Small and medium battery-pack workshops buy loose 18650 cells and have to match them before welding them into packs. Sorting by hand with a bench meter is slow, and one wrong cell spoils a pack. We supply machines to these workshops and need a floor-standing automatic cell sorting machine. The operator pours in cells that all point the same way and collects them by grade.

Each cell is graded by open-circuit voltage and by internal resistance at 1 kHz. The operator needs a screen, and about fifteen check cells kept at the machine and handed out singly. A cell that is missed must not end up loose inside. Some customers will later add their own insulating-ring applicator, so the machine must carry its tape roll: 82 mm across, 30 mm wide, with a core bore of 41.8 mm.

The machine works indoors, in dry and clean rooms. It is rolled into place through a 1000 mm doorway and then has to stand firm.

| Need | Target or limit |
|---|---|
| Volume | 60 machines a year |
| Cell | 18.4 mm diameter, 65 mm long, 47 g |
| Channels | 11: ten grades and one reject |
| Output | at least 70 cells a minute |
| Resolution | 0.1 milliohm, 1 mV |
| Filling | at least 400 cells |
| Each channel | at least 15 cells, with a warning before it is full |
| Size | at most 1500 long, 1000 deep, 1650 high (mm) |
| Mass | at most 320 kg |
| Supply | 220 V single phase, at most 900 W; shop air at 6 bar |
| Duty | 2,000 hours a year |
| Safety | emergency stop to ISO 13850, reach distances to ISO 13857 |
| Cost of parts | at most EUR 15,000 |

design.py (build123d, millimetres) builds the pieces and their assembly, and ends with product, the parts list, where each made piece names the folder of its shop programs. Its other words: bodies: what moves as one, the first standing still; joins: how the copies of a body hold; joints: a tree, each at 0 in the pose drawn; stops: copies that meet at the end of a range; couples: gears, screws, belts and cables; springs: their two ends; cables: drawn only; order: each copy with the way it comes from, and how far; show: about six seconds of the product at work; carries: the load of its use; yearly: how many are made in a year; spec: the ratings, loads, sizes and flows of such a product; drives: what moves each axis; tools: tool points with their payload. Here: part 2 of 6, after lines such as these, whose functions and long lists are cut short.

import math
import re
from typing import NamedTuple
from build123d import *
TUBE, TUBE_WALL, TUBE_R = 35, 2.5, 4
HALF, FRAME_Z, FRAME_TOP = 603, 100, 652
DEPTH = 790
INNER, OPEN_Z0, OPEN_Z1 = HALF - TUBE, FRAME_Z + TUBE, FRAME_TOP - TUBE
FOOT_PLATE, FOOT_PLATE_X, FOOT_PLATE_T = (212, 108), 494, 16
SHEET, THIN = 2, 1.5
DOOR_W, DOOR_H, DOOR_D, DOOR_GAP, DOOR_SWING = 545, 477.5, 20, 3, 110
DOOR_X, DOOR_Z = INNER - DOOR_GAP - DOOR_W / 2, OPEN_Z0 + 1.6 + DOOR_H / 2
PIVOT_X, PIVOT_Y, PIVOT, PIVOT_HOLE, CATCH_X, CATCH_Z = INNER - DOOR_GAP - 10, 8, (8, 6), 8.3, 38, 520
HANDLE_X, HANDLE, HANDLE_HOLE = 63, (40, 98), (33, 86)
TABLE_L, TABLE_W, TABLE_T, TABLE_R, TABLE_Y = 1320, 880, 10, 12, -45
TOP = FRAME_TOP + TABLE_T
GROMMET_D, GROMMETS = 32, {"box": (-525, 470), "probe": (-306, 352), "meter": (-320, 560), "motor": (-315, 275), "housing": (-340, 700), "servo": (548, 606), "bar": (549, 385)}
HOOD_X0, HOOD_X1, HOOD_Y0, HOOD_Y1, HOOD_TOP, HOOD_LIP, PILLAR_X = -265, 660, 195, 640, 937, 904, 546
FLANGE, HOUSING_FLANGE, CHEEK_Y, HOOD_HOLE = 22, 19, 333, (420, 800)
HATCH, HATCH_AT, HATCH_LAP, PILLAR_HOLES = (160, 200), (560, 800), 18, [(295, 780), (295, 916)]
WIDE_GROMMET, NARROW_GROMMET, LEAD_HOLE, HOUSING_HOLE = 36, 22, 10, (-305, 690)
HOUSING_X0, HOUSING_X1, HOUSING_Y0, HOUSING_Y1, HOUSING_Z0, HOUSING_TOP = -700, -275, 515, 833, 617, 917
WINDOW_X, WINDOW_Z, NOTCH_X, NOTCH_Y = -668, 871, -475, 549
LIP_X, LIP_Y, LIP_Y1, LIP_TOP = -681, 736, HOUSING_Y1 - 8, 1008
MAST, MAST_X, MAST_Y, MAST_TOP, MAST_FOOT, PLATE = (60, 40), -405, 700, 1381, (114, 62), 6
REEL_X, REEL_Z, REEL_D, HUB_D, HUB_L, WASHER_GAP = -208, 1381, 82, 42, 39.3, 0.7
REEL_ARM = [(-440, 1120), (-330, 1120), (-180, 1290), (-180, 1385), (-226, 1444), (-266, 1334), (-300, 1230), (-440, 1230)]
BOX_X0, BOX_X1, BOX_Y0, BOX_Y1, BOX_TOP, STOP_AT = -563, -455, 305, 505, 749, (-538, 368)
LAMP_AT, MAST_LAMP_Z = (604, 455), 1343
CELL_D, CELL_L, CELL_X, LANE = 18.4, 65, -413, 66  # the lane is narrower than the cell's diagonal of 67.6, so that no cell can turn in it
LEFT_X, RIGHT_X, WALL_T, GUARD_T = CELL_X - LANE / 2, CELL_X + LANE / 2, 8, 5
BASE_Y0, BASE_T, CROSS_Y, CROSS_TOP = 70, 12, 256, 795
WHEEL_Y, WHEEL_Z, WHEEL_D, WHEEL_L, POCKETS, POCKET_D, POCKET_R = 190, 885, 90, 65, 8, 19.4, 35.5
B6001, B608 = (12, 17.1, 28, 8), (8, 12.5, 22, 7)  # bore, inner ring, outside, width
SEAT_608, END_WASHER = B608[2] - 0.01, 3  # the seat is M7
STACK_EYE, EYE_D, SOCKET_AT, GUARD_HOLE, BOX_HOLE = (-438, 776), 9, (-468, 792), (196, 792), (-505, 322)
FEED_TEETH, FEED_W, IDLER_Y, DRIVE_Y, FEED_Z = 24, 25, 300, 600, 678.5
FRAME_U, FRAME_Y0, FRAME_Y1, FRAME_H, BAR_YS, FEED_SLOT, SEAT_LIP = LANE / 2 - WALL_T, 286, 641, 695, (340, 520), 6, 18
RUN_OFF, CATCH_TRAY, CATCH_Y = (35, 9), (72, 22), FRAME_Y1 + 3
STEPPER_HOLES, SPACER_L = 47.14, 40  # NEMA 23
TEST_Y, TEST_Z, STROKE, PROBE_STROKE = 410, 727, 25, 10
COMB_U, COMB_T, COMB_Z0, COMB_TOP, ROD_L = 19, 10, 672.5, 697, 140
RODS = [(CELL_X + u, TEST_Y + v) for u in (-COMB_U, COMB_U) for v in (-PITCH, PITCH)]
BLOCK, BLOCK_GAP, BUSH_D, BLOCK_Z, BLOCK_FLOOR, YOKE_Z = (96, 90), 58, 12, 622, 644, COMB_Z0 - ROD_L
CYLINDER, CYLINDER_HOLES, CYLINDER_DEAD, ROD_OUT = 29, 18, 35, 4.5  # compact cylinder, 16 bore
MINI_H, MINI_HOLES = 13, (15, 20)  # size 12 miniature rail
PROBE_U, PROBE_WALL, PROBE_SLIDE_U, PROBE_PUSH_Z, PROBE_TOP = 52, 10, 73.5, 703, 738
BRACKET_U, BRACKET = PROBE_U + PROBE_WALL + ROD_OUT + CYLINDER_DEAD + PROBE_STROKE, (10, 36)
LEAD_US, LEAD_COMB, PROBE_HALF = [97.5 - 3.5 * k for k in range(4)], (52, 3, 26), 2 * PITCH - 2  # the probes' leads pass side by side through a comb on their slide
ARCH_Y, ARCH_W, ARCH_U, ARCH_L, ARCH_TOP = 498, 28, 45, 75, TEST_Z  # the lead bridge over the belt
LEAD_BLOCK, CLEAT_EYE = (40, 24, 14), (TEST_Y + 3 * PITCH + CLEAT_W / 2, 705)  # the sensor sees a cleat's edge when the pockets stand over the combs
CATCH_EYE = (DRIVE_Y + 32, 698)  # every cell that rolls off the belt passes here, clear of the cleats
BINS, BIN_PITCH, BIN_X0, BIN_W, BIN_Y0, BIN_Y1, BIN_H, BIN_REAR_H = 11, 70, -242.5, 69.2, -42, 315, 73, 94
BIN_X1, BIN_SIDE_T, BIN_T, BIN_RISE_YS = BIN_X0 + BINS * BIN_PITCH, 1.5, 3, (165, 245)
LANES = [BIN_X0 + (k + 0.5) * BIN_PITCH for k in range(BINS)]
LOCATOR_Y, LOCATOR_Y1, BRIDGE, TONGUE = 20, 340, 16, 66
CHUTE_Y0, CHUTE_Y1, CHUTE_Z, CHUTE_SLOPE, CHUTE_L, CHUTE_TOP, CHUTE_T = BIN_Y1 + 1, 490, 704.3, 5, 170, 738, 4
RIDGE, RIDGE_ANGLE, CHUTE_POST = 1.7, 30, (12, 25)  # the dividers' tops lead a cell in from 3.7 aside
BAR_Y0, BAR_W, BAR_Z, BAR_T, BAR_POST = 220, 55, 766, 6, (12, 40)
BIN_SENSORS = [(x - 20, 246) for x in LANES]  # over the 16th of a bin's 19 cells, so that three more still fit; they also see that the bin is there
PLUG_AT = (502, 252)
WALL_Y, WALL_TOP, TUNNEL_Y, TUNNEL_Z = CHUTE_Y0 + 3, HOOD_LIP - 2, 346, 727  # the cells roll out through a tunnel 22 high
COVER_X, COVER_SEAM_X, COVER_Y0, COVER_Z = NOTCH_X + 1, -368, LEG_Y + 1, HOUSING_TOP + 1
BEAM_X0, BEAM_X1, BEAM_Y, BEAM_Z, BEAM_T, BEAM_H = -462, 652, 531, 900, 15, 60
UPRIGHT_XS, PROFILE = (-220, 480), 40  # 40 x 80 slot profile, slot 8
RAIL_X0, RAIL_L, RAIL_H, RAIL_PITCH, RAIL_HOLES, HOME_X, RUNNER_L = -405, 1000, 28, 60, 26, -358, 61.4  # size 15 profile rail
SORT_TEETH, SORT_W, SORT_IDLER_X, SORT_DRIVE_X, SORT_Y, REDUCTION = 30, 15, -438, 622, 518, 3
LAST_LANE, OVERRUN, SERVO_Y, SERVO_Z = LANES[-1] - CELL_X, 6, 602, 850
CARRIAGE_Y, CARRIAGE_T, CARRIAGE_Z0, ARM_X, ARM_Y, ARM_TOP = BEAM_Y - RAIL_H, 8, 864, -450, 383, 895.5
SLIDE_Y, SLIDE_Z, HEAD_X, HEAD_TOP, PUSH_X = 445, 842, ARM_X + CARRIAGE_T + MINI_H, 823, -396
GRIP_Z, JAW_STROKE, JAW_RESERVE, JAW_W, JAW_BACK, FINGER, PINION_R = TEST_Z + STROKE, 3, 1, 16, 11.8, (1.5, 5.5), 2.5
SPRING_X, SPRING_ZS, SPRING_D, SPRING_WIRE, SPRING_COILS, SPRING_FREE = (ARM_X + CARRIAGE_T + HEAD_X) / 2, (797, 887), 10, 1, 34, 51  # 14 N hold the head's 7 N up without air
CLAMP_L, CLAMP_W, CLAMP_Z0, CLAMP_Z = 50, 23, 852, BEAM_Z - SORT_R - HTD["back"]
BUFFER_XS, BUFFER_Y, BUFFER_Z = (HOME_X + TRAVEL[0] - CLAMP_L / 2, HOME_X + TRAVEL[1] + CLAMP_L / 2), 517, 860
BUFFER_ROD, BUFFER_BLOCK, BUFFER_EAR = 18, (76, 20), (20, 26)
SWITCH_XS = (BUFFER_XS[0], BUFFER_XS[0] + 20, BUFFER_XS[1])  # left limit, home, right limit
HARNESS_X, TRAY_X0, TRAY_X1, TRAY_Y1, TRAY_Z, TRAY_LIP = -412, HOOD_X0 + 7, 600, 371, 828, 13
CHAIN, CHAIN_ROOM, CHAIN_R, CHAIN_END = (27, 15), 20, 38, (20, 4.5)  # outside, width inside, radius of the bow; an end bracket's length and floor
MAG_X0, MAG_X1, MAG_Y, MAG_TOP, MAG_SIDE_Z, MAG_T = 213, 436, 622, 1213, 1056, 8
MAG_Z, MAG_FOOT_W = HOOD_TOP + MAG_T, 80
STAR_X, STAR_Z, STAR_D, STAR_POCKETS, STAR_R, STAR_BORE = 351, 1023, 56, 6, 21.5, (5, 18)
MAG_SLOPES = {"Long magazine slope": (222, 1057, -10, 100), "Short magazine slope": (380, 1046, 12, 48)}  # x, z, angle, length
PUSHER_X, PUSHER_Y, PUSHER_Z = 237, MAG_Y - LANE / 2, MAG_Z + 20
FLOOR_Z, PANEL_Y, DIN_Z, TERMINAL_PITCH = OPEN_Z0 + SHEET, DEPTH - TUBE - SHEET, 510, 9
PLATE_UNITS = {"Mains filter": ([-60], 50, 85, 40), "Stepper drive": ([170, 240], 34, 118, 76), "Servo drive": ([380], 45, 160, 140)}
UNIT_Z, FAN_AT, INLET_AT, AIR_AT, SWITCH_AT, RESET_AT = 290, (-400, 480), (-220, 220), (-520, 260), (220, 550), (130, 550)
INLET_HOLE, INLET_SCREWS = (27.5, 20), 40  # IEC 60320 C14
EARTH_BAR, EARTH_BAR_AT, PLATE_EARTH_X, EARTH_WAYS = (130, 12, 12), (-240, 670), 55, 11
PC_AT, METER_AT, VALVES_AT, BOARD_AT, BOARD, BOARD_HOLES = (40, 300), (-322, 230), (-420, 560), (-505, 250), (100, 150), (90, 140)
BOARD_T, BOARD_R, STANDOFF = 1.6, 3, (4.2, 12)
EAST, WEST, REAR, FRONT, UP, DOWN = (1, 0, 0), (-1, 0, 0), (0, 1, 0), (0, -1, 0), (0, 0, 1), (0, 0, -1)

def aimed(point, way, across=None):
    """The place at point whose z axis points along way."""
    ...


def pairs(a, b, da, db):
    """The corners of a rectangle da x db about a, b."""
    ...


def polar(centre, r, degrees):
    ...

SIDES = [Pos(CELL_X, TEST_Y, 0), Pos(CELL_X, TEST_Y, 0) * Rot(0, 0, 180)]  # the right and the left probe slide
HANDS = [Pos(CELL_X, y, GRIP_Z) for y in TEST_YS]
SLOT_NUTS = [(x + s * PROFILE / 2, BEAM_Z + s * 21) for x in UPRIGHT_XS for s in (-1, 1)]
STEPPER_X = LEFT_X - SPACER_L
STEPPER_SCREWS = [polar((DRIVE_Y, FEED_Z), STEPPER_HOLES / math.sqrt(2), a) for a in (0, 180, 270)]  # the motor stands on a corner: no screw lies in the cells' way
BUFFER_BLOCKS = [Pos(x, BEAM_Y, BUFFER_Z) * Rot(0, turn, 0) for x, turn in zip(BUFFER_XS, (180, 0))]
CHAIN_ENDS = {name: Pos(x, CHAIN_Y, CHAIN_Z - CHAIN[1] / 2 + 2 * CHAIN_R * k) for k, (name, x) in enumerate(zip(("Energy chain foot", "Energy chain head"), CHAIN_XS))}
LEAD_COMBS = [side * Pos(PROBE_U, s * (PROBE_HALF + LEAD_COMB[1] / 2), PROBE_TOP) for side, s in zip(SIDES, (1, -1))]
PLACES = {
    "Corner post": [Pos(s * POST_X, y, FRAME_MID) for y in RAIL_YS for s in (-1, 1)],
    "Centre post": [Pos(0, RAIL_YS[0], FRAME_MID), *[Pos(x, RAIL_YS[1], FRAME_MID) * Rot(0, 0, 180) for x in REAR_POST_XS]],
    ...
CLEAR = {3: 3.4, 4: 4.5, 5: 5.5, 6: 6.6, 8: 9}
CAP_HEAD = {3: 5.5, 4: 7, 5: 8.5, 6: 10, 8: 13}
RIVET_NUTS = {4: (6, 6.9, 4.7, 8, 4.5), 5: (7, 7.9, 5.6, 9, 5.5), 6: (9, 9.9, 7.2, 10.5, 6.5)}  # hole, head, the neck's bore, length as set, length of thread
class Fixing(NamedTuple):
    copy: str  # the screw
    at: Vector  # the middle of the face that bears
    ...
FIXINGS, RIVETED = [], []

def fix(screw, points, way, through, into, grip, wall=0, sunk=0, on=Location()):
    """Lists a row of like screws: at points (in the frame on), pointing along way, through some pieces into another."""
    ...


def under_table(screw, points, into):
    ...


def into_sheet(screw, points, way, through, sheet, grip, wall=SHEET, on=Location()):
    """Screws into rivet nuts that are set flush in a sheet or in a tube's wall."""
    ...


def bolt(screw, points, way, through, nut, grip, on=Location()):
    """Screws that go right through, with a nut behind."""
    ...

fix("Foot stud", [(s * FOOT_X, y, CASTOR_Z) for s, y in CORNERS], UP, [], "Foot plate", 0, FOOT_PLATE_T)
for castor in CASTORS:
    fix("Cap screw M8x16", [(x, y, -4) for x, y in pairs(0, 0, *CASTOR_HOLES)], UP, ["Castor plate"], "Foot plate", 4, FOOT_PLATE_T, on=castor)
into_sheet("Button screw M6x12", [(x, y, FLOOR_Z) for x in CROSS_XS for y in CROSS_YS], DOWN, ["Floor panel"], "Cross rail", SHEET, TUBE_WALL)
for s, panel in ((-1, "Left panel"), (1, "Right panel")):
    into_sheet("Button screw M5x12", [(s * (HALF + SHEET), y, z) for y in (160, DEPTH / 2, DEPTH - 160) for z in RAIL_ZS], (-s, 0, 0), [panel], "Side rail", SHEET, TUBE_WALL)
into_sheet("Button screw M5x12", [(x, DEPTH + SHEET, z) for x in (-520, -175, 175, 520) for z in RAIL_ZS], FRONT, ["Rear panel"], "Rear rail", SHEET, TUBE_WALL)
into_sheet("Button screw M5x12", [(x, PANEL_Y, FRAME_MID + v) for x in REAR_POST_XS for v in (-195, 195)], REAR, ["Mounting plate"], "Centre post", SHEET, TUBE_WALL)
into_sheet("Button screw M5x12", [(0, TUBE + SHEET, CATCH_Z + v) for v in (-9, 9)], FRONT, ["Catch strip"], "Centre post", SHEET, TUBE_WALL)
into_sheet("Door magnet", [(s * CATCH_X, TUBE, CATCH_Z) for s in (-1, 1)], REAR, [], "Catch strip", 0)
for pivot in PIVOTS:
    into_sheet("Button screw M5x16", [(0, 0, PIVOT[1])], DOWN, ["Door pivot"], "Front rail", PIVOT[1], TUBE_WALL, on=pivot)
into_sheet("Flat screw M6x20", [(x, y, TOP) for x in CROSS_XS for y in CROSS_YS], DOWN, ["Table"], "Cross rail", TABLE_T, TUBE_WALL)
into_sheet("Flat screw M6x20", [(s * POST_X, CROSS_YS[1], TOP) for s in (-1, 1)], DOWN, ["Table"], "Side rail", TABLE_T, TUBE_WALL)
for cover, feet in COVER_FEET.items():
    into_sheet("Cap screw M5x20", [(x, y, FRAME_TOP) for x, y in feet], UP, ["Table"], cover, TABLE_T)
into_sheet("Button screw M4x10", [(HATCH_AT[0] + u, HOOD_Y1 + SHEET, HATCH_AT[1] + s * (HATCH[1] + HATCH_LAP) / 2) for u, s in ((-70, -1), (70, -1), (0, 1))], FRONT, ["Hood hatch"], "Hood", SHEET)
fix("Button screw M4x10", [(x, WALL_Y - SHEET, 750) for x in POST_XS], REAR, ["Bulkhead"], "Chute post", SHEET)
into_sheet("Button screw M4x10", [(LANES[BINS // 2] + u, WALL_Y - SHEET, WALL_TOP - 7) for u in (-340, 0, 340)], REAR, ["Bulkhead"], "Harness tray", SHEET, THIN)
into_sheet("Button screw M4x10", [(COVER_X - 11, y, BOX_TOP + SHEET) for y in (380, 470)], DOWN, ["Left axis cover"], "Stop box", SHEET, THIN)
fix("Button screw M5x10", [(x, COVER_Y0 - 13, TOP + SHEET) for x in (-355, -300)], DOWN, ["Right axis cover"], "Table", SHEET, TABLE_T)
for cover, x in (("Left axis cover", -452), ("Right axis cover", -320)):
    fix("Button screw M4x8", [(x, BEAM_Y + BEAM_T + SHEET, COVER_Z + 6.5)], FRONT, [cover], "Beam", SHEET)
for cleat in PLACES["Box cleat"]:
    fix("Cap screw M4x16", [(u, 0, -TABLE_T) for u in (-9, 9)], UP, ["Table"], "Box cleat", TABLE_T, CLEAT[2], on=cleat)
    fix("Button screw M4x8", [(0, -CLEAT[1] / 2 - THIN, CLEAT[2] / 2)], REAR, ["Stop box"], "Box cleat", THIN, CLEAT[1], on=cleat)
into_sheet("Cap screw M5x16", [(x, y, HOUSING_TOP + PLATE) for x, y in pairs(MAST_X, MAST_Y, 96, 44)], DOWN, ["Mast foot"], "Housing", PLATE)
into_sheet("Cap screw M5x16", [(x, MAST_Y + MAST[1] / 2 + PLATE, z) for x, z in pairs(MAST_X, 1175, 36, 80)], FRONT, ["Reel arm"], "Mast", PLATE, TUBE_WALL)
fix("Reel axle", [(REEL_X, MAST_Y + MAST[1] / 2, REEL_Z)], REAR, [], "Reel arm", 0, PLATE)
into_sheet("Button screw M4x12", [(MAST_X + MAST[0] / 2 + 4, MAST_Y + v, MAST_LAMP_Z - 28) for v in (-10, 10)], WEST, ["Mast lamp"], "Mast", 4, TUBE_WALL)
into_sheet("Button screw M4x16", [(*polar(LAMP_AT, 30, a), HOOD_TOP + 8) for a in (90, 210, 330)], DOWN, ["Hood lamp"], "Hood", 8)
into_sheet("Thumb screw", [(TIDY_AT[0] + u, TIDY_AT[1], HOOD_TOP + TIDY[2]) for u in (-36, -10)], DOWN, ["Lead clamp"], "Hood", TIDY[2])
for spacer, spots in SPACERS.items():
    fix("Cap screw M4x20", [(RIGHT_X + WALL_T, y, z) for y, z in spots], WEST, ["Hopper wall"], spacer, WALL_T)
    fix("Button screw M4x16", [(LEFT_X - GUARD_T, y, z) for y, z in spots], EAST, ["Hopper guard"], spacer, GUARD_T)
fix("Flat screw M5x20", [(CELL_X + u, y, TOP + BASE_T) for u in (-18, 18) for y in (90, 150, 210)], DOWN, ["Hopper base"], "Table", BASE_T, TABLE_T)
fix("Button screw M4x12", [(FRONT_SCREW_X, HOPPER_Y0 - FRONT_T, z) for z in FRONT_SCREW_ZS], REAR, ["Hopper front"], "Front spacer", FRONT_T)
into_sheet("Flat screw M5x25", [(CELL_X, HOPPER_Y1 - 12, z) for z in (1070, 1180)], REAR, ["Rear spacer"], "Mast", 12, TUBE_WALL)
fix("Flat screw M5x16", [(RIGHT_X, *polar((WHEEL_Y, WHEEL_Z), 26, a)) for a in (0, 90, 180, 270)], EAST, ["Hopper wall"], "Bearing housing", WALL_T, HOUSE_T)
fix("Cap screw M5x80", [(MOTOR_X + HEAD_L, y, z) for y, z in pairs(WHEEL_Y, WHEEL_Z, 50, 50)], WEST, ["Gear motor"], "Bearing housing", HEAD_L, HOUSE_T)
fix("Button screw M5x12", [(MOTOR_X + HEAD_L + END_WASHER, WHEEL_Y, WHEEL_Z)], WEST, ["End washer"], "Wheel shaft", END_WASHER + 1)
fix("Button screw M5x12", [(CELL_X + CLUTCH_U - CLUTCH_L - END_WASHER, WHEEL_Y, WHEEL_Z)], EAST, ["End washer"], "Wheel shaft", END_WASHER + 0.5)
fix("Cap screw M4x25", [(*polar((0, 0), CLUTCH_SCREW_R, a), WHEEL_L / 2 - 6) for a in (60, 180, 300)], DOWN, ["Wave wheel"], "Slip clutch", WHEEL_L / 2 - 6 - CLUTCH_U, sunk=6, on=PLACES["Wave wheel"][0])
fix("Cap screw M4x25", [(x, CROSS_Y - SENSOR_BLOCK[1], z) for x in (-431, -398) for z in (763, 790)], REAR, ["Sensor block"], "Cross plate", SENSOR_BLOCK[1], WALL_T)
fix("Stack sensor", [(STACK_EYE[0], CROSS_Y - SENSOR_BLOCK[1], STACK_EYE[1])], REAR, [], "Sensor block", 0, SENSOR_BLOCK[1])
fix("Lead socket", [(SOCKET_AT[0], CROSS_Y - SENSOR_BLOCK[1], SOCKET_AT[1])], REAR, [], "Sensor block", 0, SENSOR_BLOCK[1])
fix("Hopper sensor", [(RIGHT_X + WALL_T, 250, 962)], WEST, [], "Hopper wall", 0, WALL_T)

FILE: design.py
# Feed belt, lift and probes
for s, frame in ((-1, "Left belt frame"), (1, "Right belt frame")):
    under_table("Cap screw M5x20", [(CELL_X + s * (FRAME_U + WALL_T / 2), y) for y in (322, 545)], frame)
    fix("Flat screw M4x20", [(CELL_X + s * LANE / 2, y, FEED_Z) for y in BAR_YS], (-s, 0, 0), [frame], "Belt bar", WALL_T)
    fix("Button screw M5x16", [(CELL_X + s * LANE / 2, IDLER_Y, FEED_Z)], (-s, 0, 0), [frame], "Feed idler axle", WALL_T)
    fix("Flat screw M4x12", [(CELL_X + s * (LANE / 2 + 6), TEST_Y + v, 690) for v in (-50, 50)], (-s, 0, 0), ["Cell guide"], frame, 6, WALL_T)
fix("Flat screw M4x20", [(CELL_X, y, FEED_Z + 17) for y in BAR_YS], DOWN, ["Belt bed"], "Belt bar", 12, 10)
fix("Set screw M4x6", [(CELL_X + 19, DRIVE_Y + 10.5, FEED_Z)], FRONT, [], "Feed pulley", -1, 6.5)
fix("Cap screw M5x55", [(STEPPER_X - 5, y, z) for y, z in STEPPER_SCREWS], EAST, ["Feed stepper", "Motor spacer"], "Left belt frame", 5 + SPACER_L, WALL_T)
fix("Cap screw M6x35", [(x, y, BLOCK_Z + 3) for x, y in pairs(CELL_X, TEST_Y, 78, 66)], UP, ["Lift block"], "Table", FRAME_TOP - BLOCK_Z - 3, TABLE_T, sunk=3)
fix("Cap screw M4x25", [(x, y, BLOCK_FLOOR - 4) for x, y in pairs(CELL_X, TEST_Y, CYLINDER_HOLES, CYLINDER_HOLES)], DOWN, ["Lift block"], "Cylinder-1", BLOCK_FLOOR - 4 - BLOCK_Z, sunk=4)
fix("Cap screw M3x25", [(x, y, COMB_TOP - 6) for x, y in RODS], DOWN, ["Lift comb"], "Lift rod", COMB_TOP - 6 - COMB_Z0, sunk=6)
fix("Cap screw M3x16", [(x, y, YOKE_Z - 8) for x, y in RODS], UP, ["Lift yoke"], "Lift rod", 8)
fix("Cap screw M4x16", [(CELL_X, TEST_Y, YOKE_Z - 8)], UP, ["Lift yoke"], "Cylinder rod-1", 8)
for side in SIDES:
    fix("Cap screw M3x10", [(PROBE_SLIDE_U + u, 0, TOP + 3.5) for u in (-25, 25)], DOWN, ["Probe rail"], "Table", 3.5, TABLE_T, sunk=4.5, on=side)
    fix("Cap screw M3x8", [(u, v, TOP + MINI_H + 5) for u, v in pairs(PROBE_SLIDE_U, 0, *MINI_HOLES)], DOWN, ["Probe block"], "Probe runner", 5, on=side)
    fix("Cap screw M5x20", [(BRACKET_U + BRACKET[0] / 2, v, FRAME_TOP) for v in (-11, 11)], UP, ["Table"], "Probe bracket", TABLE_T, on=side)
    fix("Cap screw M4x16", [(BRACKET_U + BRACKET[0], v, z) for v, z in pairs(0, PROBE_PUSH_Z, CYLINDER_HOLES, CYLINDER_HOLES)], WEST, ["Probe bracket"], "Probe cylinder", BRACKET[0], on=side)
    fix("Flat screw M4x16", [(PROBE_U, 0, PROBE_PUSH_Z)], EAST, ["Probe block"], "Probe cylinder rod", PROBE_WALL, on=side)
for comb in LEAD_COMBS:
    fix("Cap screw M3x10", [(comb * Pos(PROBE_WALL / 2, 0, -z)).position + Vector(REAR) * LEAD_COMB[1] / 2 for z in (5, 21)], FRONT, ["Lead comb"], "Probe block", LEAD_COMB[1])
under_table("Cap screw M4x20", [(CELL_X + ARCH_U + WALL_T / 2, ARCH_Y + v) for v in (-8, 8)], "Lead bridge")
fix("Cap screw M3x20", [(CELL_X + u, ARCH_Y, ARCH_TOP + LEAD_BLOCK[2]) for u in (-14, 14)], DOWN, ["Lead block"], "Lead bridge", LEAD_BLOCK[2], WALL_T)
fix("Cleat sensor", [(CELL_X + ARCH_U + WALL_T, *CLEAT_EYE)], WEST, [], "Lead bridge", 0, WALL_T)
under_table("Cap screw M4x20", [(CELL_X + ARCH_U + WALL_T / 2, CATCH_EYE[0] + v) for v in (-8, 8)], "Tray post")
fix("Cleat sensor", [(CELL_X + ARCH_U + WALL_T, *CATCH_EYE)], WEST, [], "Tray post", 0, WALL_T)  # a second one, for the catch tray
for name, stroke in (("Cylinder", STROKE), ("Probe cylinder", PROBE_STROKE)):
    for k, place in enumerate(PLACES[name]):
        fix("Air fitting", [(0, -CYLINDER / 2, z) for z in (6, CYLINDER_DEAD + stroke - 6)], REAR, [], f"{name}-{k + 1}", 0, on=place)

# Sorting axis
under_table("Cap screw M8x30", [(x + u, BEAM_Y + BEAM_T + PROFILE / 2) for x in UPRIGHT_XS for u in (-PROFILE / 2, PROFILE / 2)], "Upright")
fix("Flat screw M6x25", [(x, BEAM_Y, z) for x, z in SLOT_NUTS], REAR, ["Beam"], "Slot nut", BEAM_T + 1, 9)
fix("Cap screw M4x20", [(RAIL_X0 + 20 + k * RAIL_PITCH, BEAM_Y - 9.7, BEAM_Z) for k in range(17)], REAR, ["Sort rail"], "Beam", 9.7, BEAM_T, sunk=5.3)
for k, place in enumerate(BUFFER_BLOCKS):
    fix("Cap screw M6x30", [(place * Pos(u, BEAM_T / 2, 0)).position + Vector(DOWN) * BUFFER_BLOCK[1] / 2 for u in (-30, 10)], UP, [f"Buffer block-{k + 1}"], "Beam", BUFFER_BLOCK[1])
    fix("Buffer", [(BUFFER_BLOCK[0] / 2, BUFFER_Y - BEAM_Y, 0)], WEST, [], f"Buffer block-{k + 1}", 0, BUFFER_EAR[0], on=place)
fix("Button screw M4x8", [(BEAM_X1 + THIN, BEAM_Y + BEAM_T / 2, BEAM_Z + v) for v in (-10, 10)], WEST, ["Pulley guard"], "Beam", THIN)
fix("Beam switch", [(x, BEAM_Y + BEAM_T, BUFFER_Z) for x in SWITCH_XS], FRONT, [], "Buffer block", 0, BEAM_T)
fix("Flat screw M5x25", [(x, BEAM_Y, z) for x, z in [polar((SORT_DRIVE_X, BEAM_Z), 26, a) for a in (45, 135, 225, 315)]], REAR, ["Beam"], "Reducer", BEAM_T)
fix("Button screw M5x16", [(SORT_DRIVE_X, SORT_Y - 10 - END_WASHER, BEAM_Z)], REAR, ["End washer", "Sort pulley"], "Reducer output", END_WASHER + 3)
fix("Cap screw M5x16", [(x, y, SERVO_Z - 7) for x, y in pairs(SORT_DRIVE_X, SERVO_Y, 49.5, 49.5)], UP, ["Servo"], "Reducer", 7)
fix("Cap screw M4x8", [(SORT_IDLER_X, BEAM_Y + BEAM_T + END_WASHER, BEAM_Z)], FRONT, ["End washer"], "Sort idler axle", END_WASHER + 0.5)
fix("Button screw M5x10", [(SORT_IDLER_X, BEAM_Y - 3 - 2 * B608[3] - 2, BEAM_Z)], REAR, ["Axle washer"], "Sort idler axle", 2.5)
fix("Cap screw M3x30", [(BEAM_X0, BEAM_Y + 3, BEAM_Z)], EAST, ["Beam"], "Sort idler axle", SORT_IDLER_X - BEAM_X0 - 6, 12)
fix("Cap screw M4x12", [(x, CARRIAGE_Y - CARRIAGE_T, z) for x, z in pairs(HOME_X, BEAM_Z, RAIL_HOLES, RAIL_HOLES)], REAR, ["Carriage plate"], "Sort runner", CARRIAGE_T)
fix("Cap screw M4x16", [(HOME_X + u, CARRIAGE_Y - CARRIAGE_T, CARRIAGE_Z0 + 5.5) for u in (-19, 19)], REAR, ["Carriage plate"], "Clamp block", CARRIAGE_T)
fix("Cap screw M3x30", [(HOME_X + u, CARRIAGE_Y + 3.5, CLAMP_Z0) for u in (-10, 10)], UP, ["Clamp block"], "Clamp comb", CLAMP_Z - CLAMP_Z0, 7.5)
fix("Flat screw M4x20", [(ARM_X + CARRIAGE_T / 2, CARRIAGE_Y, z) for z in (871, 887)], FRONT, ["Carriage plate"], "Carriage arm", CARRIAGE_T)
fix("Flat screw M4x20", [(x, CARRIAGE_Y, ARM_TOP + CARRIAGE_T / 2) for x in (-428, -398)], FRONT, ["Carriage plate"], "Carriage top", CARRIAGE_T)
fix("Cap screw M4x16", [(ARM_X + CARRIAGE_T / 2, y, ARM_TOP + CARRIAGE_T) for y in (397, 465)], DOWN, ["Carriage top"], "Carriage arm", CARRIAGE_T)
fix("Cap screw M4x14", [(x, y, ARM_TOP + CARRIAGE_T) for x, y in pairs(PUSH_X, TEST_Y, CYLINDER_HOLES, CYLINDER_HOLES)], DOWN, ["Carriage top"], "Cylinder-2", CARRIAGE_T)
fix("Cap screw M3x8", [(HARNESS_X + u, ARM_Y + 8, ARM_TOP + CARRIAGE_T + SHEET) for u in (-14, 14)], DOWN, ["Harness arm"], "Carriage top", SHEET, CARRIAGE_T)
for (name, end), sheet, t in zip(CHAIN_ENDS.items(), ("Harness tray", "Harness arm"), (THIN, SHEET)):
    fix("Button screw M3x6", [(-CHAIN_END[0] / 2, v, -t) for v in (-5, 5)], UP, [sheet], name, t, CHAIN_END[1], on=end)
fix("Spring post", [(ARM_X + CARRIAGE_T, TEST_Y, SPRING_ZS[1])], WEST, [], "Carriage arm", 0, CARRIAGE_T)
fix("Spring post", [(HEAD_X, TEST_Y, SPRING_ZS[0])], EAST, [], "Head plate", 0, CARRIAGE_T)
fix("Cap screw M3x12", [(HARNESS_X, 459 + v, ARM_TOP + CARRIAGE_T + 6) for v in (-28, 28)], DOWN, ["Carriage valves"], "Carriage top", 6, CARRIAGE_T)
fix("Cap screw M3x10", [(ARM_X + CARRIAGE_T + 3.5, SLIDE_Y, SLIDE_Z - 4 + v) for v in (-50, -25, 25, 50)], WEST, ["Head rail"], "Carriage arm", 3.5, CARRIAGE_T, sunk=4.5)
fix("Cap screw M3x8", [(HEAD_X + 5, y, z) for z, y in pairs(SLIDE_Z, SLIDE_Y, *MINI_HOLES)], WEST, ["Head plate"], "Head runner", 5, sunk=3)
fix("Cap screw M3x16", [(HEAD_X + CARRIAGE_T / 2, TEST_Y + v, HEAD_TOP + CARRIAGE_T) for v in (-7, 7)], DOWN, ["Head lug"], "Head plate", CARRIAGE_T)
fix("Flat screw M4x16", [(PUSH_X, TEST_Y, HEAD_TOP)], UP, ["Head lug"], "Cylinder rod-2", CARRIAGE_T)
for k, hand in enumerate(HANDS):
    fix("Cap screw M3x20", [(8, v, 42) for v in (-6, 6)], WEST, [f"Gripper-{k + 1}"], "Head plate", 16, CARRIAGE_T, on=hand)
for k, jaw in enumerate(PLACES["Jaw"]):
    fix("Flat screw M3x10", [(0, JAW_BACK, 18)], FRONT, [f"Jaw-{k + 1}"], f"Finger-{k + 1}", JAW_BACK - FINGER[1], FINGER[1] - FINGER[0], on=jaw)

# Chute, sensor bar and bin guides
for post, s, divider in zip(PLACES["Chute post"], (-1, 1), (1, BINS + 1)):
    fix("Cap screw M5x20", [(0, v, -TABLE_T) for v in (-7, 7)], UP, ["Table"], "Chute post", TABLE_T, on=post)
    fix("Button screw M4x12", [(-s * (CHUTE_POST[0] / 2 + CHUTE_T), 0, z) for z in (10, 26)], (s, 0, 0), [f"Chute divider-{divider}"], "Chute post", CHUTE_T, CHUTE_POST[0], on=post)
    fix("Button screw M5x10", [(0, 0, TRAY_Z + THIN - TOP)], DOWN, ["Harness tray"], "Chute post", THIN, on=post)
for post in PLACES["Bar post"]:
    fix("Cap screw M5x20", [(0, v, -TABLE_T) for v in (-12, 12)], UP, ["Table"], "Bar post", TABLE_T, on=post)
    fix("Flat screw M4x16", [(0, v, BAR_Z + BAR_T - TOP) for v in (-12, 12)], DOWN, ["Sensor bar"], "Bar post", BAR_T, on=post)
fix("Bin sensor", [(x, y, BAR_Z + BAR_T) for x, y in BIN_SENSORS], DOWN, [], "Sensor bar", 0, BAR_T)
fix("Cap screw M3x10", [(PLUG_AT[0] + u, PLUG_AT[1] - 9, BAR_Z + BAR_T + 4) for u in (-10, 6)], DOWN, ["Sensor plug"], "Sensor bar", 4, BAR_T)
fix("Button screw M4x8", [(x, y, TOP + THIN) for x in LANES[::5] for y in (LOCATOR_Y + 22, BIN_Y1 - 22)], DOWN, ["Bin locator"], "Table", THIN, TABLE_T)
for guide in PLACES["Bin guide"]:
    fix("Cap screw M4x10", [(-12, v, THIN) for v in (-100, 100)], DOWN, ["Bin guide"], "Table", THIN, TABLE_T, on=guide)

# Magazine
into_sheet("Flat screw M5x20", [(x, y, MAG_Z) for x, y in ((224, 552), (324, 552), (420, 552), (420, 606))], DOWN, ["Magazine foot"], "Hood", MAG_T)
fix("Flat screw M4x16", [(0, v, -MAG_T) for v in (-12, 12)], UP, ["Magazine foot"], "Magazine stop", MAG_T, on=PLACES["Magazine stop"][0])
fix("Cap screw M4x20", [(x, MAG_Y + MAG_T, HOOD_TOP + MAG_T / 2) for x in (265, 335, 405)], FRONT, ["Magazine back"], "Magazine foot", MAG_T)
for place in PLACES["Magazine side"]:
    fix("Cap screw M4x20", [(0, MAG_T, z) for z in (25, 132)], FRONT, ["Magazine back"], "Magazine side", MAG_T, on=place)
for name, (*_, length) in MAG_SLOPES.items():
    fix("Cap screw M4x20", [(u, MAG_T, -MAG_T / 2) for u in (12, length - 12)], FRONT, ["Magazine back"], name, MAG_T, on=PLACES[name][0])
fix("Cap screw M3x16", [(STAR_X + u, MAG_Y + MAG_T, STAR_Z + v) for u, v in ((29, -29), (34.5, -10))], FRONT, ["Magazine back"], "Star guard", MAG_T)
fix("Flat screw M3x12", [(x, MAG_Y, z) for x, z in pairs(STAR_X, STAR_Z, 31, 31)], REAR, ["Magazine back"], "Star stepper", MAG_T)
fix("Set screw M4x8", [(STAR_X + 10, MAG_Y - 9, STAR_Z)], WEST, [], "Star wheel", POCKET_D / 2 + 10 - STAR_R, STAR_R - POCKET_D / 2 - 2.5)
fix("Flat screw M4x16", [(PUSHER_X - BRACKET[0] / 2, PUSHER_Y + v, HOOD_TOP) for v in (-15, 15)], UP, ["Magazine foot"], "Pusher bracket", MAG_T)
fix("Cap screw M4x16", [(PUSHER_X - BRACKET[0], y, z) for y, z in pairs(PUSHER_Y, PUSHER_Z, CYLINDER_HOLES, CYLINDER_HOLES)], EAST, ["Pusher bracket"], "Cylinder-3", BRACKET[0])
fix("Flat screw M4x40", [(32, 0, 0)], WEST, ["Pusher"], "Cylinder rod-3", 32, on=PLACES["Pusher"][0])

# Electrics
into_sheet("Button screw M4x10", [(u, -1, 0) for u in (-250, 0, 250)], REAR, ["DIN rail"], "Mounting plate", 1, on=PLACES["DIN rail"][0])
for name, (xs, _, height, _) in PLATE_UNITS.items():
    into_sheet("Button screw M4x10", [(x, PANEL_Y - 2, UNIT_Z + s * (height / 2 + 6)) for x in xs for s in (-1, 1)], REAR, [name], "Mounting plate", 2)
into_sheet("Button screw M4x10", [(x, y, FLOOR_Z + 2) for x, y in pairs(*PC_AT, 276, 150)], DOWN, ["Computer"], "Floor panel", 2)
into_sheet("Cap screw M4x30", [(VALVES_AT[0] + u, VALVES_AT[1], FLOOR_Z + 20) for u in (-56, 56)], DOWN, ["Valve manifold"], "Floor panel", 20)
for place, sheet in zip(PLACES["Earth bar"], ("Floor panel", "Mounting plate")):
    into_sheet("Cap screw M4x20", [(u, 0, EARTH_BAR[2]) for u in (-58, 58)], DOWN, ["Earth bar"], sheet, EARTH_BAR[2], on=place)
fix("Button screw M3x6", [(x, y, BOARD_T) for x, y in pairs(0, 0, *BOARD_HOLES)], DOWN, ["Scanner board"], "Standoff", BOARD_T, on=PLACES["Scanner board"][0])
bolt("Button screw M4x35", [(x, DEPTH + SHEET, z) for x, z in pairs(*FAN_AT, 105, 105)], FRONT, ["Rear panel", "Fan"], "Fan nut", SHEET + 25)
fix("Button screw M4x10", [(AIR_AT[0] + u, DEPTH + SHEET, AIR_AT[1] + 14) for u in (-12, 12)], FRONT, ["Rear panel"], "Air regulator", SHEET)
bolt("Button screw M3x10", [(s * INLET_SCREWS / 2, 0, 3) for s in (-1, 1)], DOWN, ["Mains inlet", "Rear panel"], "Inlet nut", 3 + SHEET, on=PLACES["Mains inlet"][0])
fix("Button screw M4x10", [(HALF + SHEET, SWITCH_AT[0] + v, SWITCH_AT[1]) for v in (-24, 24)], WEST, ["Right panel"], "Main switch", SHEET)
fix("Cap screw M3x16", [(HALF + 23, *SWITCH_AT)], WEST, ["Main switch knob"], "Main switch", 9, sunk=3)


class Bore(NamedTuple):
    """A screw hole in a piece's own coordinates; depths count from the screw's bearing face."""
    at: Vector
    way: Vector
    profile: tuple  # (radius, depth) along its wall
    fixing: Fixing
    tapped: bool


def piece_of(copy):
    return copy.rpartition("-")[0]


def place_of(copy):
    return PLACES[piece_of(copy)][int(copy.rpartition("-")[2]) - 1]


def bores(name, bought=False):
    """The holes for screws and rivet nuts that a piece needs, for all of its copies."""
    found = {}
    for f in FIXINGS + RIVETED:
        for copy in (*f.through, f.into):
            if piece_of(copy) != name:
                continue
            r, core = f.d / 2, (f.d - f.pitch) / 2
            if not f.into:
                hole, head, *_ = RIVET_NUTS[f.d]
                profile = [(head / 2, 0), (hole / 2, (head - hole) / 2), (hole / 2, f.grip)]
            elif copy != f.into:
                clear = CLEAR[f.d] / 2
                mouth = [(1.12 * f.d, 0), (clear, 1.12 * f.d - clear)] if f.copy.startswith("Flat") else [(clear, 0)]
                sunk = [(CAP_HEAD[f.d] / 2 + 0.5, -f.sunk), (CAP_HEAD[f.d] / 2 + 0.5, 0)] if f.sunk else []
                profile = [*sunk, *mouth, (clear, f.grip)]
            elif f.wall or bought:
                profile = [(r, f.grip), (r, f.grip + f.wall if f.wall else f.length + 1)]
            else:  # the tap goes two pitches past the screw's tip, the drill three more
                thread = f.length + 2 * f.pitch
                profile = [(r, f.grip), (r, thread), (core, thread), (core, thread + 3 * f.pitch), (0, thread + 3 * f.pitch + 0.6 * core)]
            local = place_of(copy).inverse() * place_of(f.copy)
            at, way = local.position, -local.z_axis.direction
            middle = at + way * ((profile[0][1] + profile[-1][1]) / 2)
            found.setdefault(tuple(round(v + 0.003, 1) + 0 for v in middle), Bore(at, way, tuple(profile), f, copy == f.into))
    return list(found.values())


# ---------------------------------------------------------------- features that many pieces share

LOW, CUT = (Align.CENTER, Align.CENTER, Align.MIN), Mode.SUBTRACT


def turned(points):
    """A solid of revolution about z from (radius, z) points."""
    return Solid.revolve(Face(Wire.make_polygon([(r, 0, z) for r, z in points])), 360, Axis.Z)


def screw_holes(name, bought=False, past=0.0):
    """Cuts the piece's clearance holes, countersinks, counterbores and threads; past: a thread that ends on a curved face is cut further."""
    cutters = []
    for bore in bores(name, bought):
        wall = [*bore.profile]
        if past and bore.fixing.wall:
            wall = [(wall[0][0], wall[0][1] - past), (wall[-1][0], wall[-1][1] + past)]
        ends = [(0, wall[-1][1])] if wall[-1][0] else []
        cutters.append(Plane(bore.at, z_dir=bore.way) * turned([(0, wall[0][1]), *wall, *ends]))
    add(cutters, mode=CUT)


def home(name):
    """The machine's frame as the piece sees it: layout sizes can be used in its sketches."""
    return PLACES[name][0].inverse()


def in_piece(name, *point):
    """A point of the machine in the piece's coordinates."""
    return (home(name) * Pos(*point)).position


def side_view(name, x):
    """Sketch plane of y and z at x; it extrudes toward +x."""
    return Plane(home(name) * Plane.YZ.offset(x).location)


def front_view(name, y):
    """Sketch plane of x and z at y; it extrudes toward the front."""
    return Plane(home(name) * Plane.XZ.offset(-y).location)


def top_view(name, z):
    """Sketch plane of x and y at z; it extrudes upward."""
    return Plane(home(name) * Plane.XY.offset(z).location)


def span(a0, a1, b0, b1, r=0, mode=Mode.ADD):
    """A rectangle between limits."""
    with Locations(((a0 + a1) / 2, (b0 + b1) / 2)):
        RectangleRounded(abs(a1 - a0), abs(b1 - b0), r, mode=mode) if r else Rectangle(abs(a1 - a0), abs(b1 - b0), mode=mode)


def block(x0, x1, y0, y1, z0, z1, mode=Mode.ADD):
    """A box between limits."""
    with Locations(((x0 + x1) / 2, (y0 + y1) / 2, (z0 + z1) / 2)):
        Box(abs(x1 - x0), abs(y1 - y0), abs(z1 - z0), mode=mode)


def rod(d, start, way, length, mode=Mode.ADD):
    with Locations(aimed(start, way)):
        Cylinder(d / 2, length, align=LOW, mode=mode)


def discs(d, *centres, mode=CUT):
    with Locations(*centres):
        Circle(d / 2, mode=mode)


def round_off(sketch, r, *corners):
    """Rounds the sketch's corners that lie nearest to the given points."""
    fillet([sketch.vertices().sort_by_distance((*corner, 0))[0] for corner in corners], r)


def folded(points, t):
    """The section of a sheet that lies left of a path with square corners; the inside radius is one thickness."""
    path = [Vector(*p) for p in points]
    ways = [(b - a).normalized() for a, b in zip(path, path[1:])]
    lefts = [Vector(-w.Y, w.X) * t for w in ways]
    back = [path[0] + lefts[0], *(p + a + b for p, a, b in zip(path[1:], lefts, lefts[1:])), path[-1] + lefts[-1]]
    face = Face(Wire.make_polygon(path + back[::-1]))
    for k in range(1, len(path) - 1):
        to_left = ways[k - 1].cross(ways[k]).Z > 0
        for corner, r in ((path[k], t + t * to_left), (back[k], 2 * t - t * to_left)):
            face = face.fillet_2d(r, [face.vertices().sort_by_distance(corner)[0]])
    return face


def tube_section(w=TUBE, h=TUBE):
    RectangleRounded(w, h, TUBE_R)
    RectangleRounded(w - 2 * TUBE_WALL, h - 2 * TUBE_WALL, TUBE_R - TUBE_WALL, mode=CUT)


def vents(y, z, columns, rows):
    with Locations((y, z)):
        with GridLocations(70, 14, columns, rows):
            SlotOverall(56, 6, mode=CUT)


def bearing_seat(start, way, d, depth, lip_d, lip):
    """A blind seat with a lead-in, and the hole through its shoulder."""
    add(aimed(start, way) * turned([(0, 0), (d / 2 + 0.5, 0), (d / 2, 0.5), (d / 2, depth), (lip_d / 2, depth), (lip_d / 2, depth + lip), (0, depth + lip)]), mode=CUT)


# ---------------------------------------------------------------- cabinet

def frame_tube(name, plane, length):
    with BuildPart() as tube:
        with BuildSketch(plane):
            tube_section()
        extrude(amount=length / 2, both=True)
        if bores(name):
            screw_holes(name)
    return tube.part


def make_corner_post():
    return frame_tube("Corner post", Plane.XY, FRAME_TOP - FRAME_Z)


def make_centre_post():
    return frame_tube("Centre post", Plane.XY, OPEN_Z1 - OPEN_Z0)


def make_front_rail():
    return frame_tube("Front rail", Plane.YZ, 2 * INNER)


def make_rear_rail():
    return frame_tube("Rear rail", Plane.YZ, 2 * INNER)


def make_cross_rail():
    return frame_tube("Cross rail", Plane.XZ, DEPTH - 2 * TUBE)


def make_side_rail():
    return frame_tube("Side rail", Plane.XZ, DEPTH - 2 * TUBE)


def make_foot_plate():
    with BuildPart() as plate:
        with BuildSketch():
            RectangleRounded(*FOOT_PLATE, 5)
        extrude(amount=FOOT_PLATE_T / 2, both=True)
        screw_holes("Foot plate")
    return plate.part


def make_floor_panel():
    with BuildPart() as panel:
        with BuildSketch():
            RectangleRounded(2 * HALF - 8, DEPTH - 2 * TUBE - 4, 3)
            discs(STANDOFF[0], *pairs(BOARD_AT[0], BOARD_AT[1] - DEPTH / 2, *BOARD_HOLES))
        extrude(amount=SHEET)
        screw_holes("Floor panel")
    return panel.part


def make_left_panel():  # the cooling air comes in here
    with BuildPart() as panel:
        with BuildSketch(side_view("Left panel", -HALF - SHEET)):
            span(10, DEPTH - 10, FRAME_Z + 6, FRAME_TOP - 6, 3)
            vents(DEPTH / 2, 240, 4, 5)
        extrude(amount=SHEET)
        screw_holes("Left panel")
    return panel.part


def make_right_panel():  # carries the main switch and the reset button
    with BuildPart() as panel:
        with BuildSketch(side_view("Right panel", HALF)):
            span(10, DEPTH - 10, FRAME_Z + 6, FRAME_TOP - 6, 3)
            vents(DEPTH / 2, 240, 4, 5)
            discs(22.3, RESET_AT)
            discs(10, SWITCH_AT)
        extrude(amount=SHEET)
        screw_holes("Right panel")
    return panel.part


def make_rear_panel():
    with BuildPart() as panel:
        with BuildSketch(front_view("Rear panel", DEPTH + SHEET)):
            span(10 - HALF, HALF - 10, FRAME_Z + 6, FRAME_TOP - 6, 3)
            discs(16, (AIR_AT[0], AIR_AT[1] - 4))
            with Locations(INLET_AT):
                RectangleRounded(*INLET_HOLE, 2, mode=CUT)
            for k in range(-5, 6):  # the fan's grille
                with Locations((FAN_AT[0], FAN_AT[1] + 10 * k)):
                    SlotOverall(round(2 * math.sqrt(57**2 - (10 * k) ** 2)), 6, mode=CUT)
        extrude(amount=SHEET)
        screw_holes("Rear panel")
    return panel.part


def make_mounting_plate():
    with BuildPart() as plate:
        with BuildSketch(Plane.XZ):
            RectangleRounded(640, 420, 3)
        extrude(amount=-SHEET)
        screw_holes("Mounting plate")
    return plate.part


DOOR_PIVOT = (DOOR_X - PIVOT_X, PIVOT_Y)


def make_door():
    w, h, relief = DOOR_W / 2, DOOR_H / 2, 2 * THIN + 0.5
    with BuildPart() as door:
        with BuildSketch():
            add(folded([(-w, DOOR_D), (-w, 0), (w, 0), (w, DOOR_D)], THIN))
        extrude(amount=h - relief, both=True)
        with BuildSketch(Plane.YZ):
            add(folded([(DOOR_D, h), (0, h), (0, -h), (DOOR_D, -h)], THIN))
        extrude(amount=w - relief, both=True)
        with BuildSketch(Plane.XZ):
            with Locations((DOOR_X - HANDLE_X, 0)):
                Rectangle(*HANDLE_HOLE)
        extrude(amount=-THIN, mode=CUT)
        rod(PIVOT_HOLE, (*DOOR_PIVOT, -h), UP, DOOR_H, CUT)
    return door.part


def make_catch_strip():
    with BuildPart() as strip:
        with BuildSketch(Plane.XZ):
            RectangleRounded(2 * CATCH_X + 28, 36, 3)
        extrude(amount=-SHEET)
        screw_holes("Catch strip")
    return strip.part


def make_table():
    with BuildPart() as table:
        with BuildSketch(top_view("Table", FRAME_TOP)):
            span(-TABLE_L / 2, TABLE_L / 2, TABLE_Y, TABLE_Y + TABLE_W, TABLE_R)
            span(CELL_X - 17, CELL_X + 17, CROSS_Y + 9, DRIVE_Y, 4, CUT)  # the belt's return run
            span(CELL_X - 25, CELL_X + 25, TEST_Y - 40, TEST_Y + 40, 4, CUT)  # the lift's rods
            span(STEPPER_X - 82, CELL_X + 25, DRIVE_Y - 34, DRIVE_Y + 36, 4, CUT)  # the belt's drive
            discs(GROMMET_D, *GROMMETS.values())
        extrude(amount=TABLE_T)
        screw_holes("Table")
    return table.part


# ---------------------------------------------------------------- hood, rear housing and mast

def make_hood():
    with BuildPart() as hood:
        with BuildSketch(side_view("Hood", HOOD_X0)):
            add(folded([(HOOD_Y1 + FLANGE, TOP + SHEET), (HOOD_Y1, TOP + SHEET), (HOOD_Y1, HOOD_TOP), (HOOD_Y0, HOOD_TOP), (HOOD_Y0, TOP)], SHEET))
        extrude(amount=HOOD_X1 - HOOD_X0)
        with Locations(home("Hood")):
            block(HOOD_X0, PILLAR_X, HOOD_Y0, HOOD_Y0 + SHEET, TOP, HOOD_LIP, CUT)
            rod(12, (*LAMP_AT, HOOD_TOP), DOWN, SHEET, CUT)
            rod(WIDE_GROMMET, (HOOD_HOLE[0], HOOD_Y1, HOOD_HOLE[1]), FRONT, SHEET, CUT)  # the magazine's leads and hoses
        with BuildSketch(front_view("Hood", HOOD_Y1)):  # servo, reducer and limit switch are reached here
            with Locations(HATCH_AT):
                RectangleRounded(*HATCH, 8)
        extrude(amount=SHEET, mode=CUT)
        screw_holes("Hood")
    return hood.part


def cover_side(name, x, y0, y1, top, foot, foot_y0, foot_y1):
    """A side wall from x to x + SHEET that stands on a flange toward foot (1: right, -1: left)."""
    path = [(x, top), (x, TOP), (x + FLANGE, TOP)] if foot > 0 else [(x + SHEET - FLANGE, TOP), (x + SHEET, TOP), (x + SHEET, top)]
    with BuildPart() as wall:
        with BuildSketch(front_view(name, foot_y1)):
            add(folded(path, SHEET))
        extrude(amount=foot_y1 - foot_y0)
        with BuildSketch(side_view(name, x)) as outline:
            span(y0, y1, TOP + 2 * SHEET, top)
            round_off(outline, SHEET, (y0, top), (y1, top))
        extrude(amount=SHEET)
        screw_holes(name)
    return wall.part

def make_hood_side():
    return cover_side("Hood side", HOOD_X1 - SHEET, HOOD_Y0 + SHEET, HOOD_Y1 - SHEET, HOOD_TOP - SHEET, -1, 210, 490)


def make_hood_cheek():
    return cover_side("Hood cheek", HOOD_X0, HOOD_Y0 + SHEET, CHEEK_Y, HOOD_TOP - SHEET, -1, HOOD_Y0 + 6, CHEEK_Y - 4)


def make_pillar_wall():  # closes the recess on the right; the sensors' and the lamp's leads pass through it
    with BuildPart() as wall:
        with BuildSketch(side_view("Pillar wall", PILLAR_X)) as outline:
            span(HOOD_Y0 + SHEET, WALL_Y - 1, TOP, HOOD_TOP - SHEET)
            round_off(outline, SHEET, (HOOD_Y0, HOOD_TOP))
            discs(NARROW_GROMMET, *PILLAR_HOLES)
        extrude(amount=SHEET)
    return wall.part


def make_hood_hatch():
    with BuildPart() as hatch:
        with BuildSketch(Plane.XZ):
            RectangleRounded(HATCH[0] + 2 * HATCH_LAP, HATCH[1] + 2 * HATCH_LAP, 6)
        extrude(amount=-SHEET)
        screw_holes("Hood hatch")
    return hatch.part


def make_harness_tray():  # the energy chain rolls in it; its wall closes the gap over the bulkhead
    with BuildPart() as tray:
        with BuildSketch(side_view("Harness tray", TRAY_X0)):
            add(folded([(WALL_Y, HOOD_TOP - 5), (WALL_Y, TRAY_Z), (TRAY_Y1, TRAY_Z), (TRAY_Y1, TRAY_Z + TRAY_LIP)], THIN))
        extrude(amount=TRAY_X1 - TRAY_X0)
        screw_holes("Harness tray")
    return tray.part


def make_bulkhead():  # the recess's back wall, between the operator and the carriage; its flange roofs the chute's mouth
    face, x0, x1 = WALL_Y - SHEET, HOOD_X0 + SHEET + 1, PILLAR_X - 1
    with BuildPart() as wall:
        with BuildSketch(side_view("Bulkhead", BIN_X0 - 1.5)):
            add(folded([(face, WALL_TOP), (face, TUNNEL_Z), (TUNNEL_Y, TUNNEL_Z)], SHEET))
        extrude(amount=BIN_X1 - BIN_X0 + 3)
        with BuildSketch(front_view("Bulkhead", WALL_Y)):
            span(x0, x1, TUNNEL_Z + 2 * SHEET, WALL_TOP)
        extrude(amount=SHEET)
        screw_holes("Bulkhead")
    return wall.part


COVER_Y1, RELIEF = BEAM_Y + BEAM_T + SHEET, 2 * SHEET + 0.5


def make_left_axis_cover():  # stands on the stop box and covers the carriage's home and the belt's idler
    name, inner, roof = "Left axis cover", COVER_X + SHEET, HOOD_TOP - SHEET
    with BuildPart() as cover:
        with BuildSketch(front_view(name, COVER_Y1 - RELIEF)):
            add(folded([(inner - FLANGE, BOX_TOP), (inner, BOX_TOP), (inner, roof), (COVER_SEAM_X - 1, roof)], SHEET))
        extrude(amount=COVER_Y1 - COVER_Y0 - 2 * RELIEF - 2)
        with BuildSketch(top_view(name, BOX_TOP + RELIEF)):  # the flange toward the hopper
            add(folded([(COVER_X, COVER_Y0 + FLANGE), (COVER_X, COVER_Y0), (LEFT_X - GUARD_T - 1, COVER_Y0)], SHEET))
        extrude(amount=HOOD_TOP - BOX_TOP - 2 * RELIEF)
        with BuildSketch(side_view(name, COVER_X + RELIEF)):  # the flange behind the beam
            add(folded([(COVER_Y1, COVER_Z), (COVER_Y1, HOOD_TOP), (BEAM_Y, HOOD_TOP)], SHEET))
        extrude(amount=COVER_SEAM_X - 1 - COVER_X - RELIEF)
        with Locations(home(name)):
            block(inner - FLANGE, inner, BOX_Y1 - 5, COVER_Y1, BOX_TOP, BOX_TOP + 2 * SHEET, CUT)
        screw_holes(name)
    return cover.part


def make_right_axis_cover():  # closes the gap between hopper and hood, in front and on top
    name, x0, x1 = "Right axis cover", COVER_SEAM_X + 1, HOOD_X0 - 1
    with BuildPart() as cover:
        with BuildSketch(side_view(name, x0)):
            add(folded([(COVER_Y0 - FLANGE, TOP), (COVER_Y0, TOP), (COVER_Y0, HOOD_TOP - SHEET), (COVER_Y1 - SHEET, HOOD_TOP - SHEET), (COVER_Y1 - SHEET, COVER_Z)], SHEET))
        extrude(amount=x1 - x0)
        with Locations(home(name)):  # room for the cheek's foot
            block(x1 - FLANGE, x1, COVER_Y0 - FLANGE, COVER_Y0, TOP, TOP + 2 * SHEET, CUT)
        screw_holes(name)
    return cover.part


def make_housing():
    with BuildPart() as housing:
        with BuildSketch(side_view("Housing", HOUSING_X0)):
            add(folded([(HOUSING_Y1 - HOUSING_FLANGE, TOP), (HOUSING_Y1, TOP), (HOUSING_Y1, HOUSING_TOP), (HOUSING_Y0, HOUSING_TOP), (HOUSING_Y0, HOUSING_Z0)], SHEET))
        extrude(amount=HOUSING_X1 - HOUSING_X0)
        with Locations(home("Housing")):
            block(WINDOW_X, HOUSING_X1, HOUSING_Y0, HOUSING_Y0 + SHEET, HOUSING_Z0, WINDOW_Z, CUT)
            block(NOTCH_X, HOUSING_X1, HOUSING_Y0, NOTCH_Y, WINDOW_Z, HOUSING_TOP, CUT)  # room for the beam
            block(HOUSING_X0, -TABLE_L / 2 + TABLE_R, HOUSING_Y1 - HOUSING_FLANGE, HOUSING_Y1, TOP, TOP + 2 * SHEET, CUT)
            block(CELL_X - CATCH_TRAY[0] / 2 - 2, CELL_X + CATCH_TRAY[0] / 2 + 2, HOUSING_Y1 - HOUSING_FLANGE, HOUSING_Y1, TOP, TOP + CATCH_TRAY[1] + 3, CUT)
            rod(NARROW_GROMMET, (MAST_X, MAST_Y, HOUSING_TOP), DOWN, SHEET, CUT)  # the lamp's lead
            rod(WIDE_GROMMET, (*HOUSING_HOLE, HOUSING_TOP), DOWN, SHEET, CUT)  # the monitor's and keyboard's leads
        screw_holes("Housing")
    return housing.part


def make_housing_left_side():
    with BuildPart() as side:
        with BuildSketch(side_view("Housing left side", HOUSING_X0)) as outline:
            span(HOUSING_Y0 + SHEET, HOUSING_Y1 - SHEET, HOUSING_Z0, HOUSING_TOP - SHEET)
            fillet(outline.vertices(), SHEET)
        extrude(amount=SHEET)
    return side.part


def make_housing_right_side():
    return cover_side("Housing right side", HOUSING_X1 - SHEET, NOTCH_Y, HOUSING_Y1 - SHEET, HOUSING_TOP - SHEET, -1, 640, 750)


def make_housing_panel():
    with BuildPart() as panel:
        with BuildSketch(side_view("Housing panel", WINDOW_X + 2.5)):
            add(folded([(HOUSING_Y0, WINDOW_Z - 2.5), (HOUSING_Y0, TOP), (HOUSING_Y0 + FLANGE, TOP)], SHEET))
        extrude(amount=NOTCH_X - WINDOW_X - 2.5)
        screw_holes("Housing panel")
    return panel.part


def make_housing_lip():
    with BuildPart() as lip:
        with BuildSketch(top_view("Housing lip", HOUSING_TOP)):
            add(folded([(LIP_X, LIP_Y1), (LIP_X, LIP_Y), (HOUSING_X1, LIP_Y), (HOUSING_X1, LIP_Y1)], SHEET))
        extrude(amount=LIP_TOP - HOUSING_TOP)
    return lip.part


def make_housing_lid():  # top and back of the box that the lip begins
    back = LIP_Y1 + SHEET
    with BuildPart() as lid:
        with BuildSketch(side_view("Housing lid", LIP_X)):
            add(folded([(LIP_Y, LIP_TOP), (back, LIP_TOP), (back, HOUSING_TOP)], SHEET))
        extrude(amount=HOUSING_X1 - LIP_X)
    return lid.part


MAST_L = MAST_TOP - SHEET - HOUSING_TOP - PLATE
MAST_LEAD = (MAST[0] / 2, 0, MAST_LAMP_Z - HOUSING_TOP - PLATE)


def make_mast():
    with BuildPart() as mast:
        with BuildSketch():
            tube_section(*MAST)
        extrude(amount=MAST_L)
        rod(LEAD_HOLE, MAST_LEAD, WEST, TUBE_WALL, CUT)
        screw_holes("Mast")
    return mast.part


def make_mast_foot():
    with BuildPart() as foot:
        with BuildSketch():
            RectangleRounded(*MAST_FOOT, 4)
            Circle(NARROW_GROMMET / 2 + 3, mode=CUT)
        extrude(amount=PLATE)
        screw_holes("Mast foot")
    return foot.part


def make_mast_cap():
    with BuildPart() as cap:
        with BuildSketch():
            RectangleRounded(MAST[0] - 2, MAST[1] - 2, TUBE_R - 1)
        extrude(amount=SHEET)
    return cap.part


def make_reel_arm():
    with BuildPart() as arm:
        with BuildSketch(front_view("Reel arm", MAST_Y + MAST[1] / 2 + PLATE)) as outline:
            Polygon(*REEL_ARM, align=None)
            fillet(outline.vertices(), 8)
        extrude(amount=PLATE)
        screw_holes("Reel arm")
    return arm.part


REEL_HUB = [(5.05, 0.5), (5.55, 0), (HUB_D / 2 + 3, 0), (HUB_D / 2 + 3, 4), (HUB_D / 2, 4), (HUB_D / 2, HUB_L - 1), (HUB_D / 2 - 1, HUB_L), (5.55, HUB_L), (5.05, HUB_L - 0.5)]


def make_reel_hub():
    with BuildPart() as hub:
        with BuildSketch(Plane.XZ):
            Polygon(*REEL_HUB, align=None)
        revolve()
    return hub.part


def make_stop_box():  # covers the left probe slide
    relief = 2 * THIN + 0.5
    with BuildPart() as box:
        with BuildSketch(side_view("Stop box", BOX_X0 + relief)):
            add(folded([(BOX_Y1, TOP), (BOX_Y1, BOX_TOP), (BOX_Y0, BOX_TOP), (BOX_Y0, TOP)], THIN))
        extrude(amount=BOX_X1 - BOX_X0 - relief)
        with BuildSketch(front_view("Stop box", BOX_Y1 - relief)):
            add(folded([(BOX_X1, BOX_TOP), (BOX_X0, BOX_TOP), (BOX_X0, TOP)], THIN))
        extrude(amount=BOX_Y1 - BOX_Y0 - 2 * relief)
        with Locations(home("Stop box")):
            rod(22.3, (*STOP_AT, BOX_TOP), DOWN, THIN, CUT)
            rod(LEAD_HOLE, (*BOX_HOLE, BOX_TOP), DOWN, THIN, CUT)  # the stack sensor's lead
            block(BOX_X1 - 10, BOX_X1, TEST_Y - 65, TEST_Y + 65, BOX_TOP - THIN, BOX_TOP, CUT)  # the carriage's overrun
        screw_holes("Stop box")
    return box.part
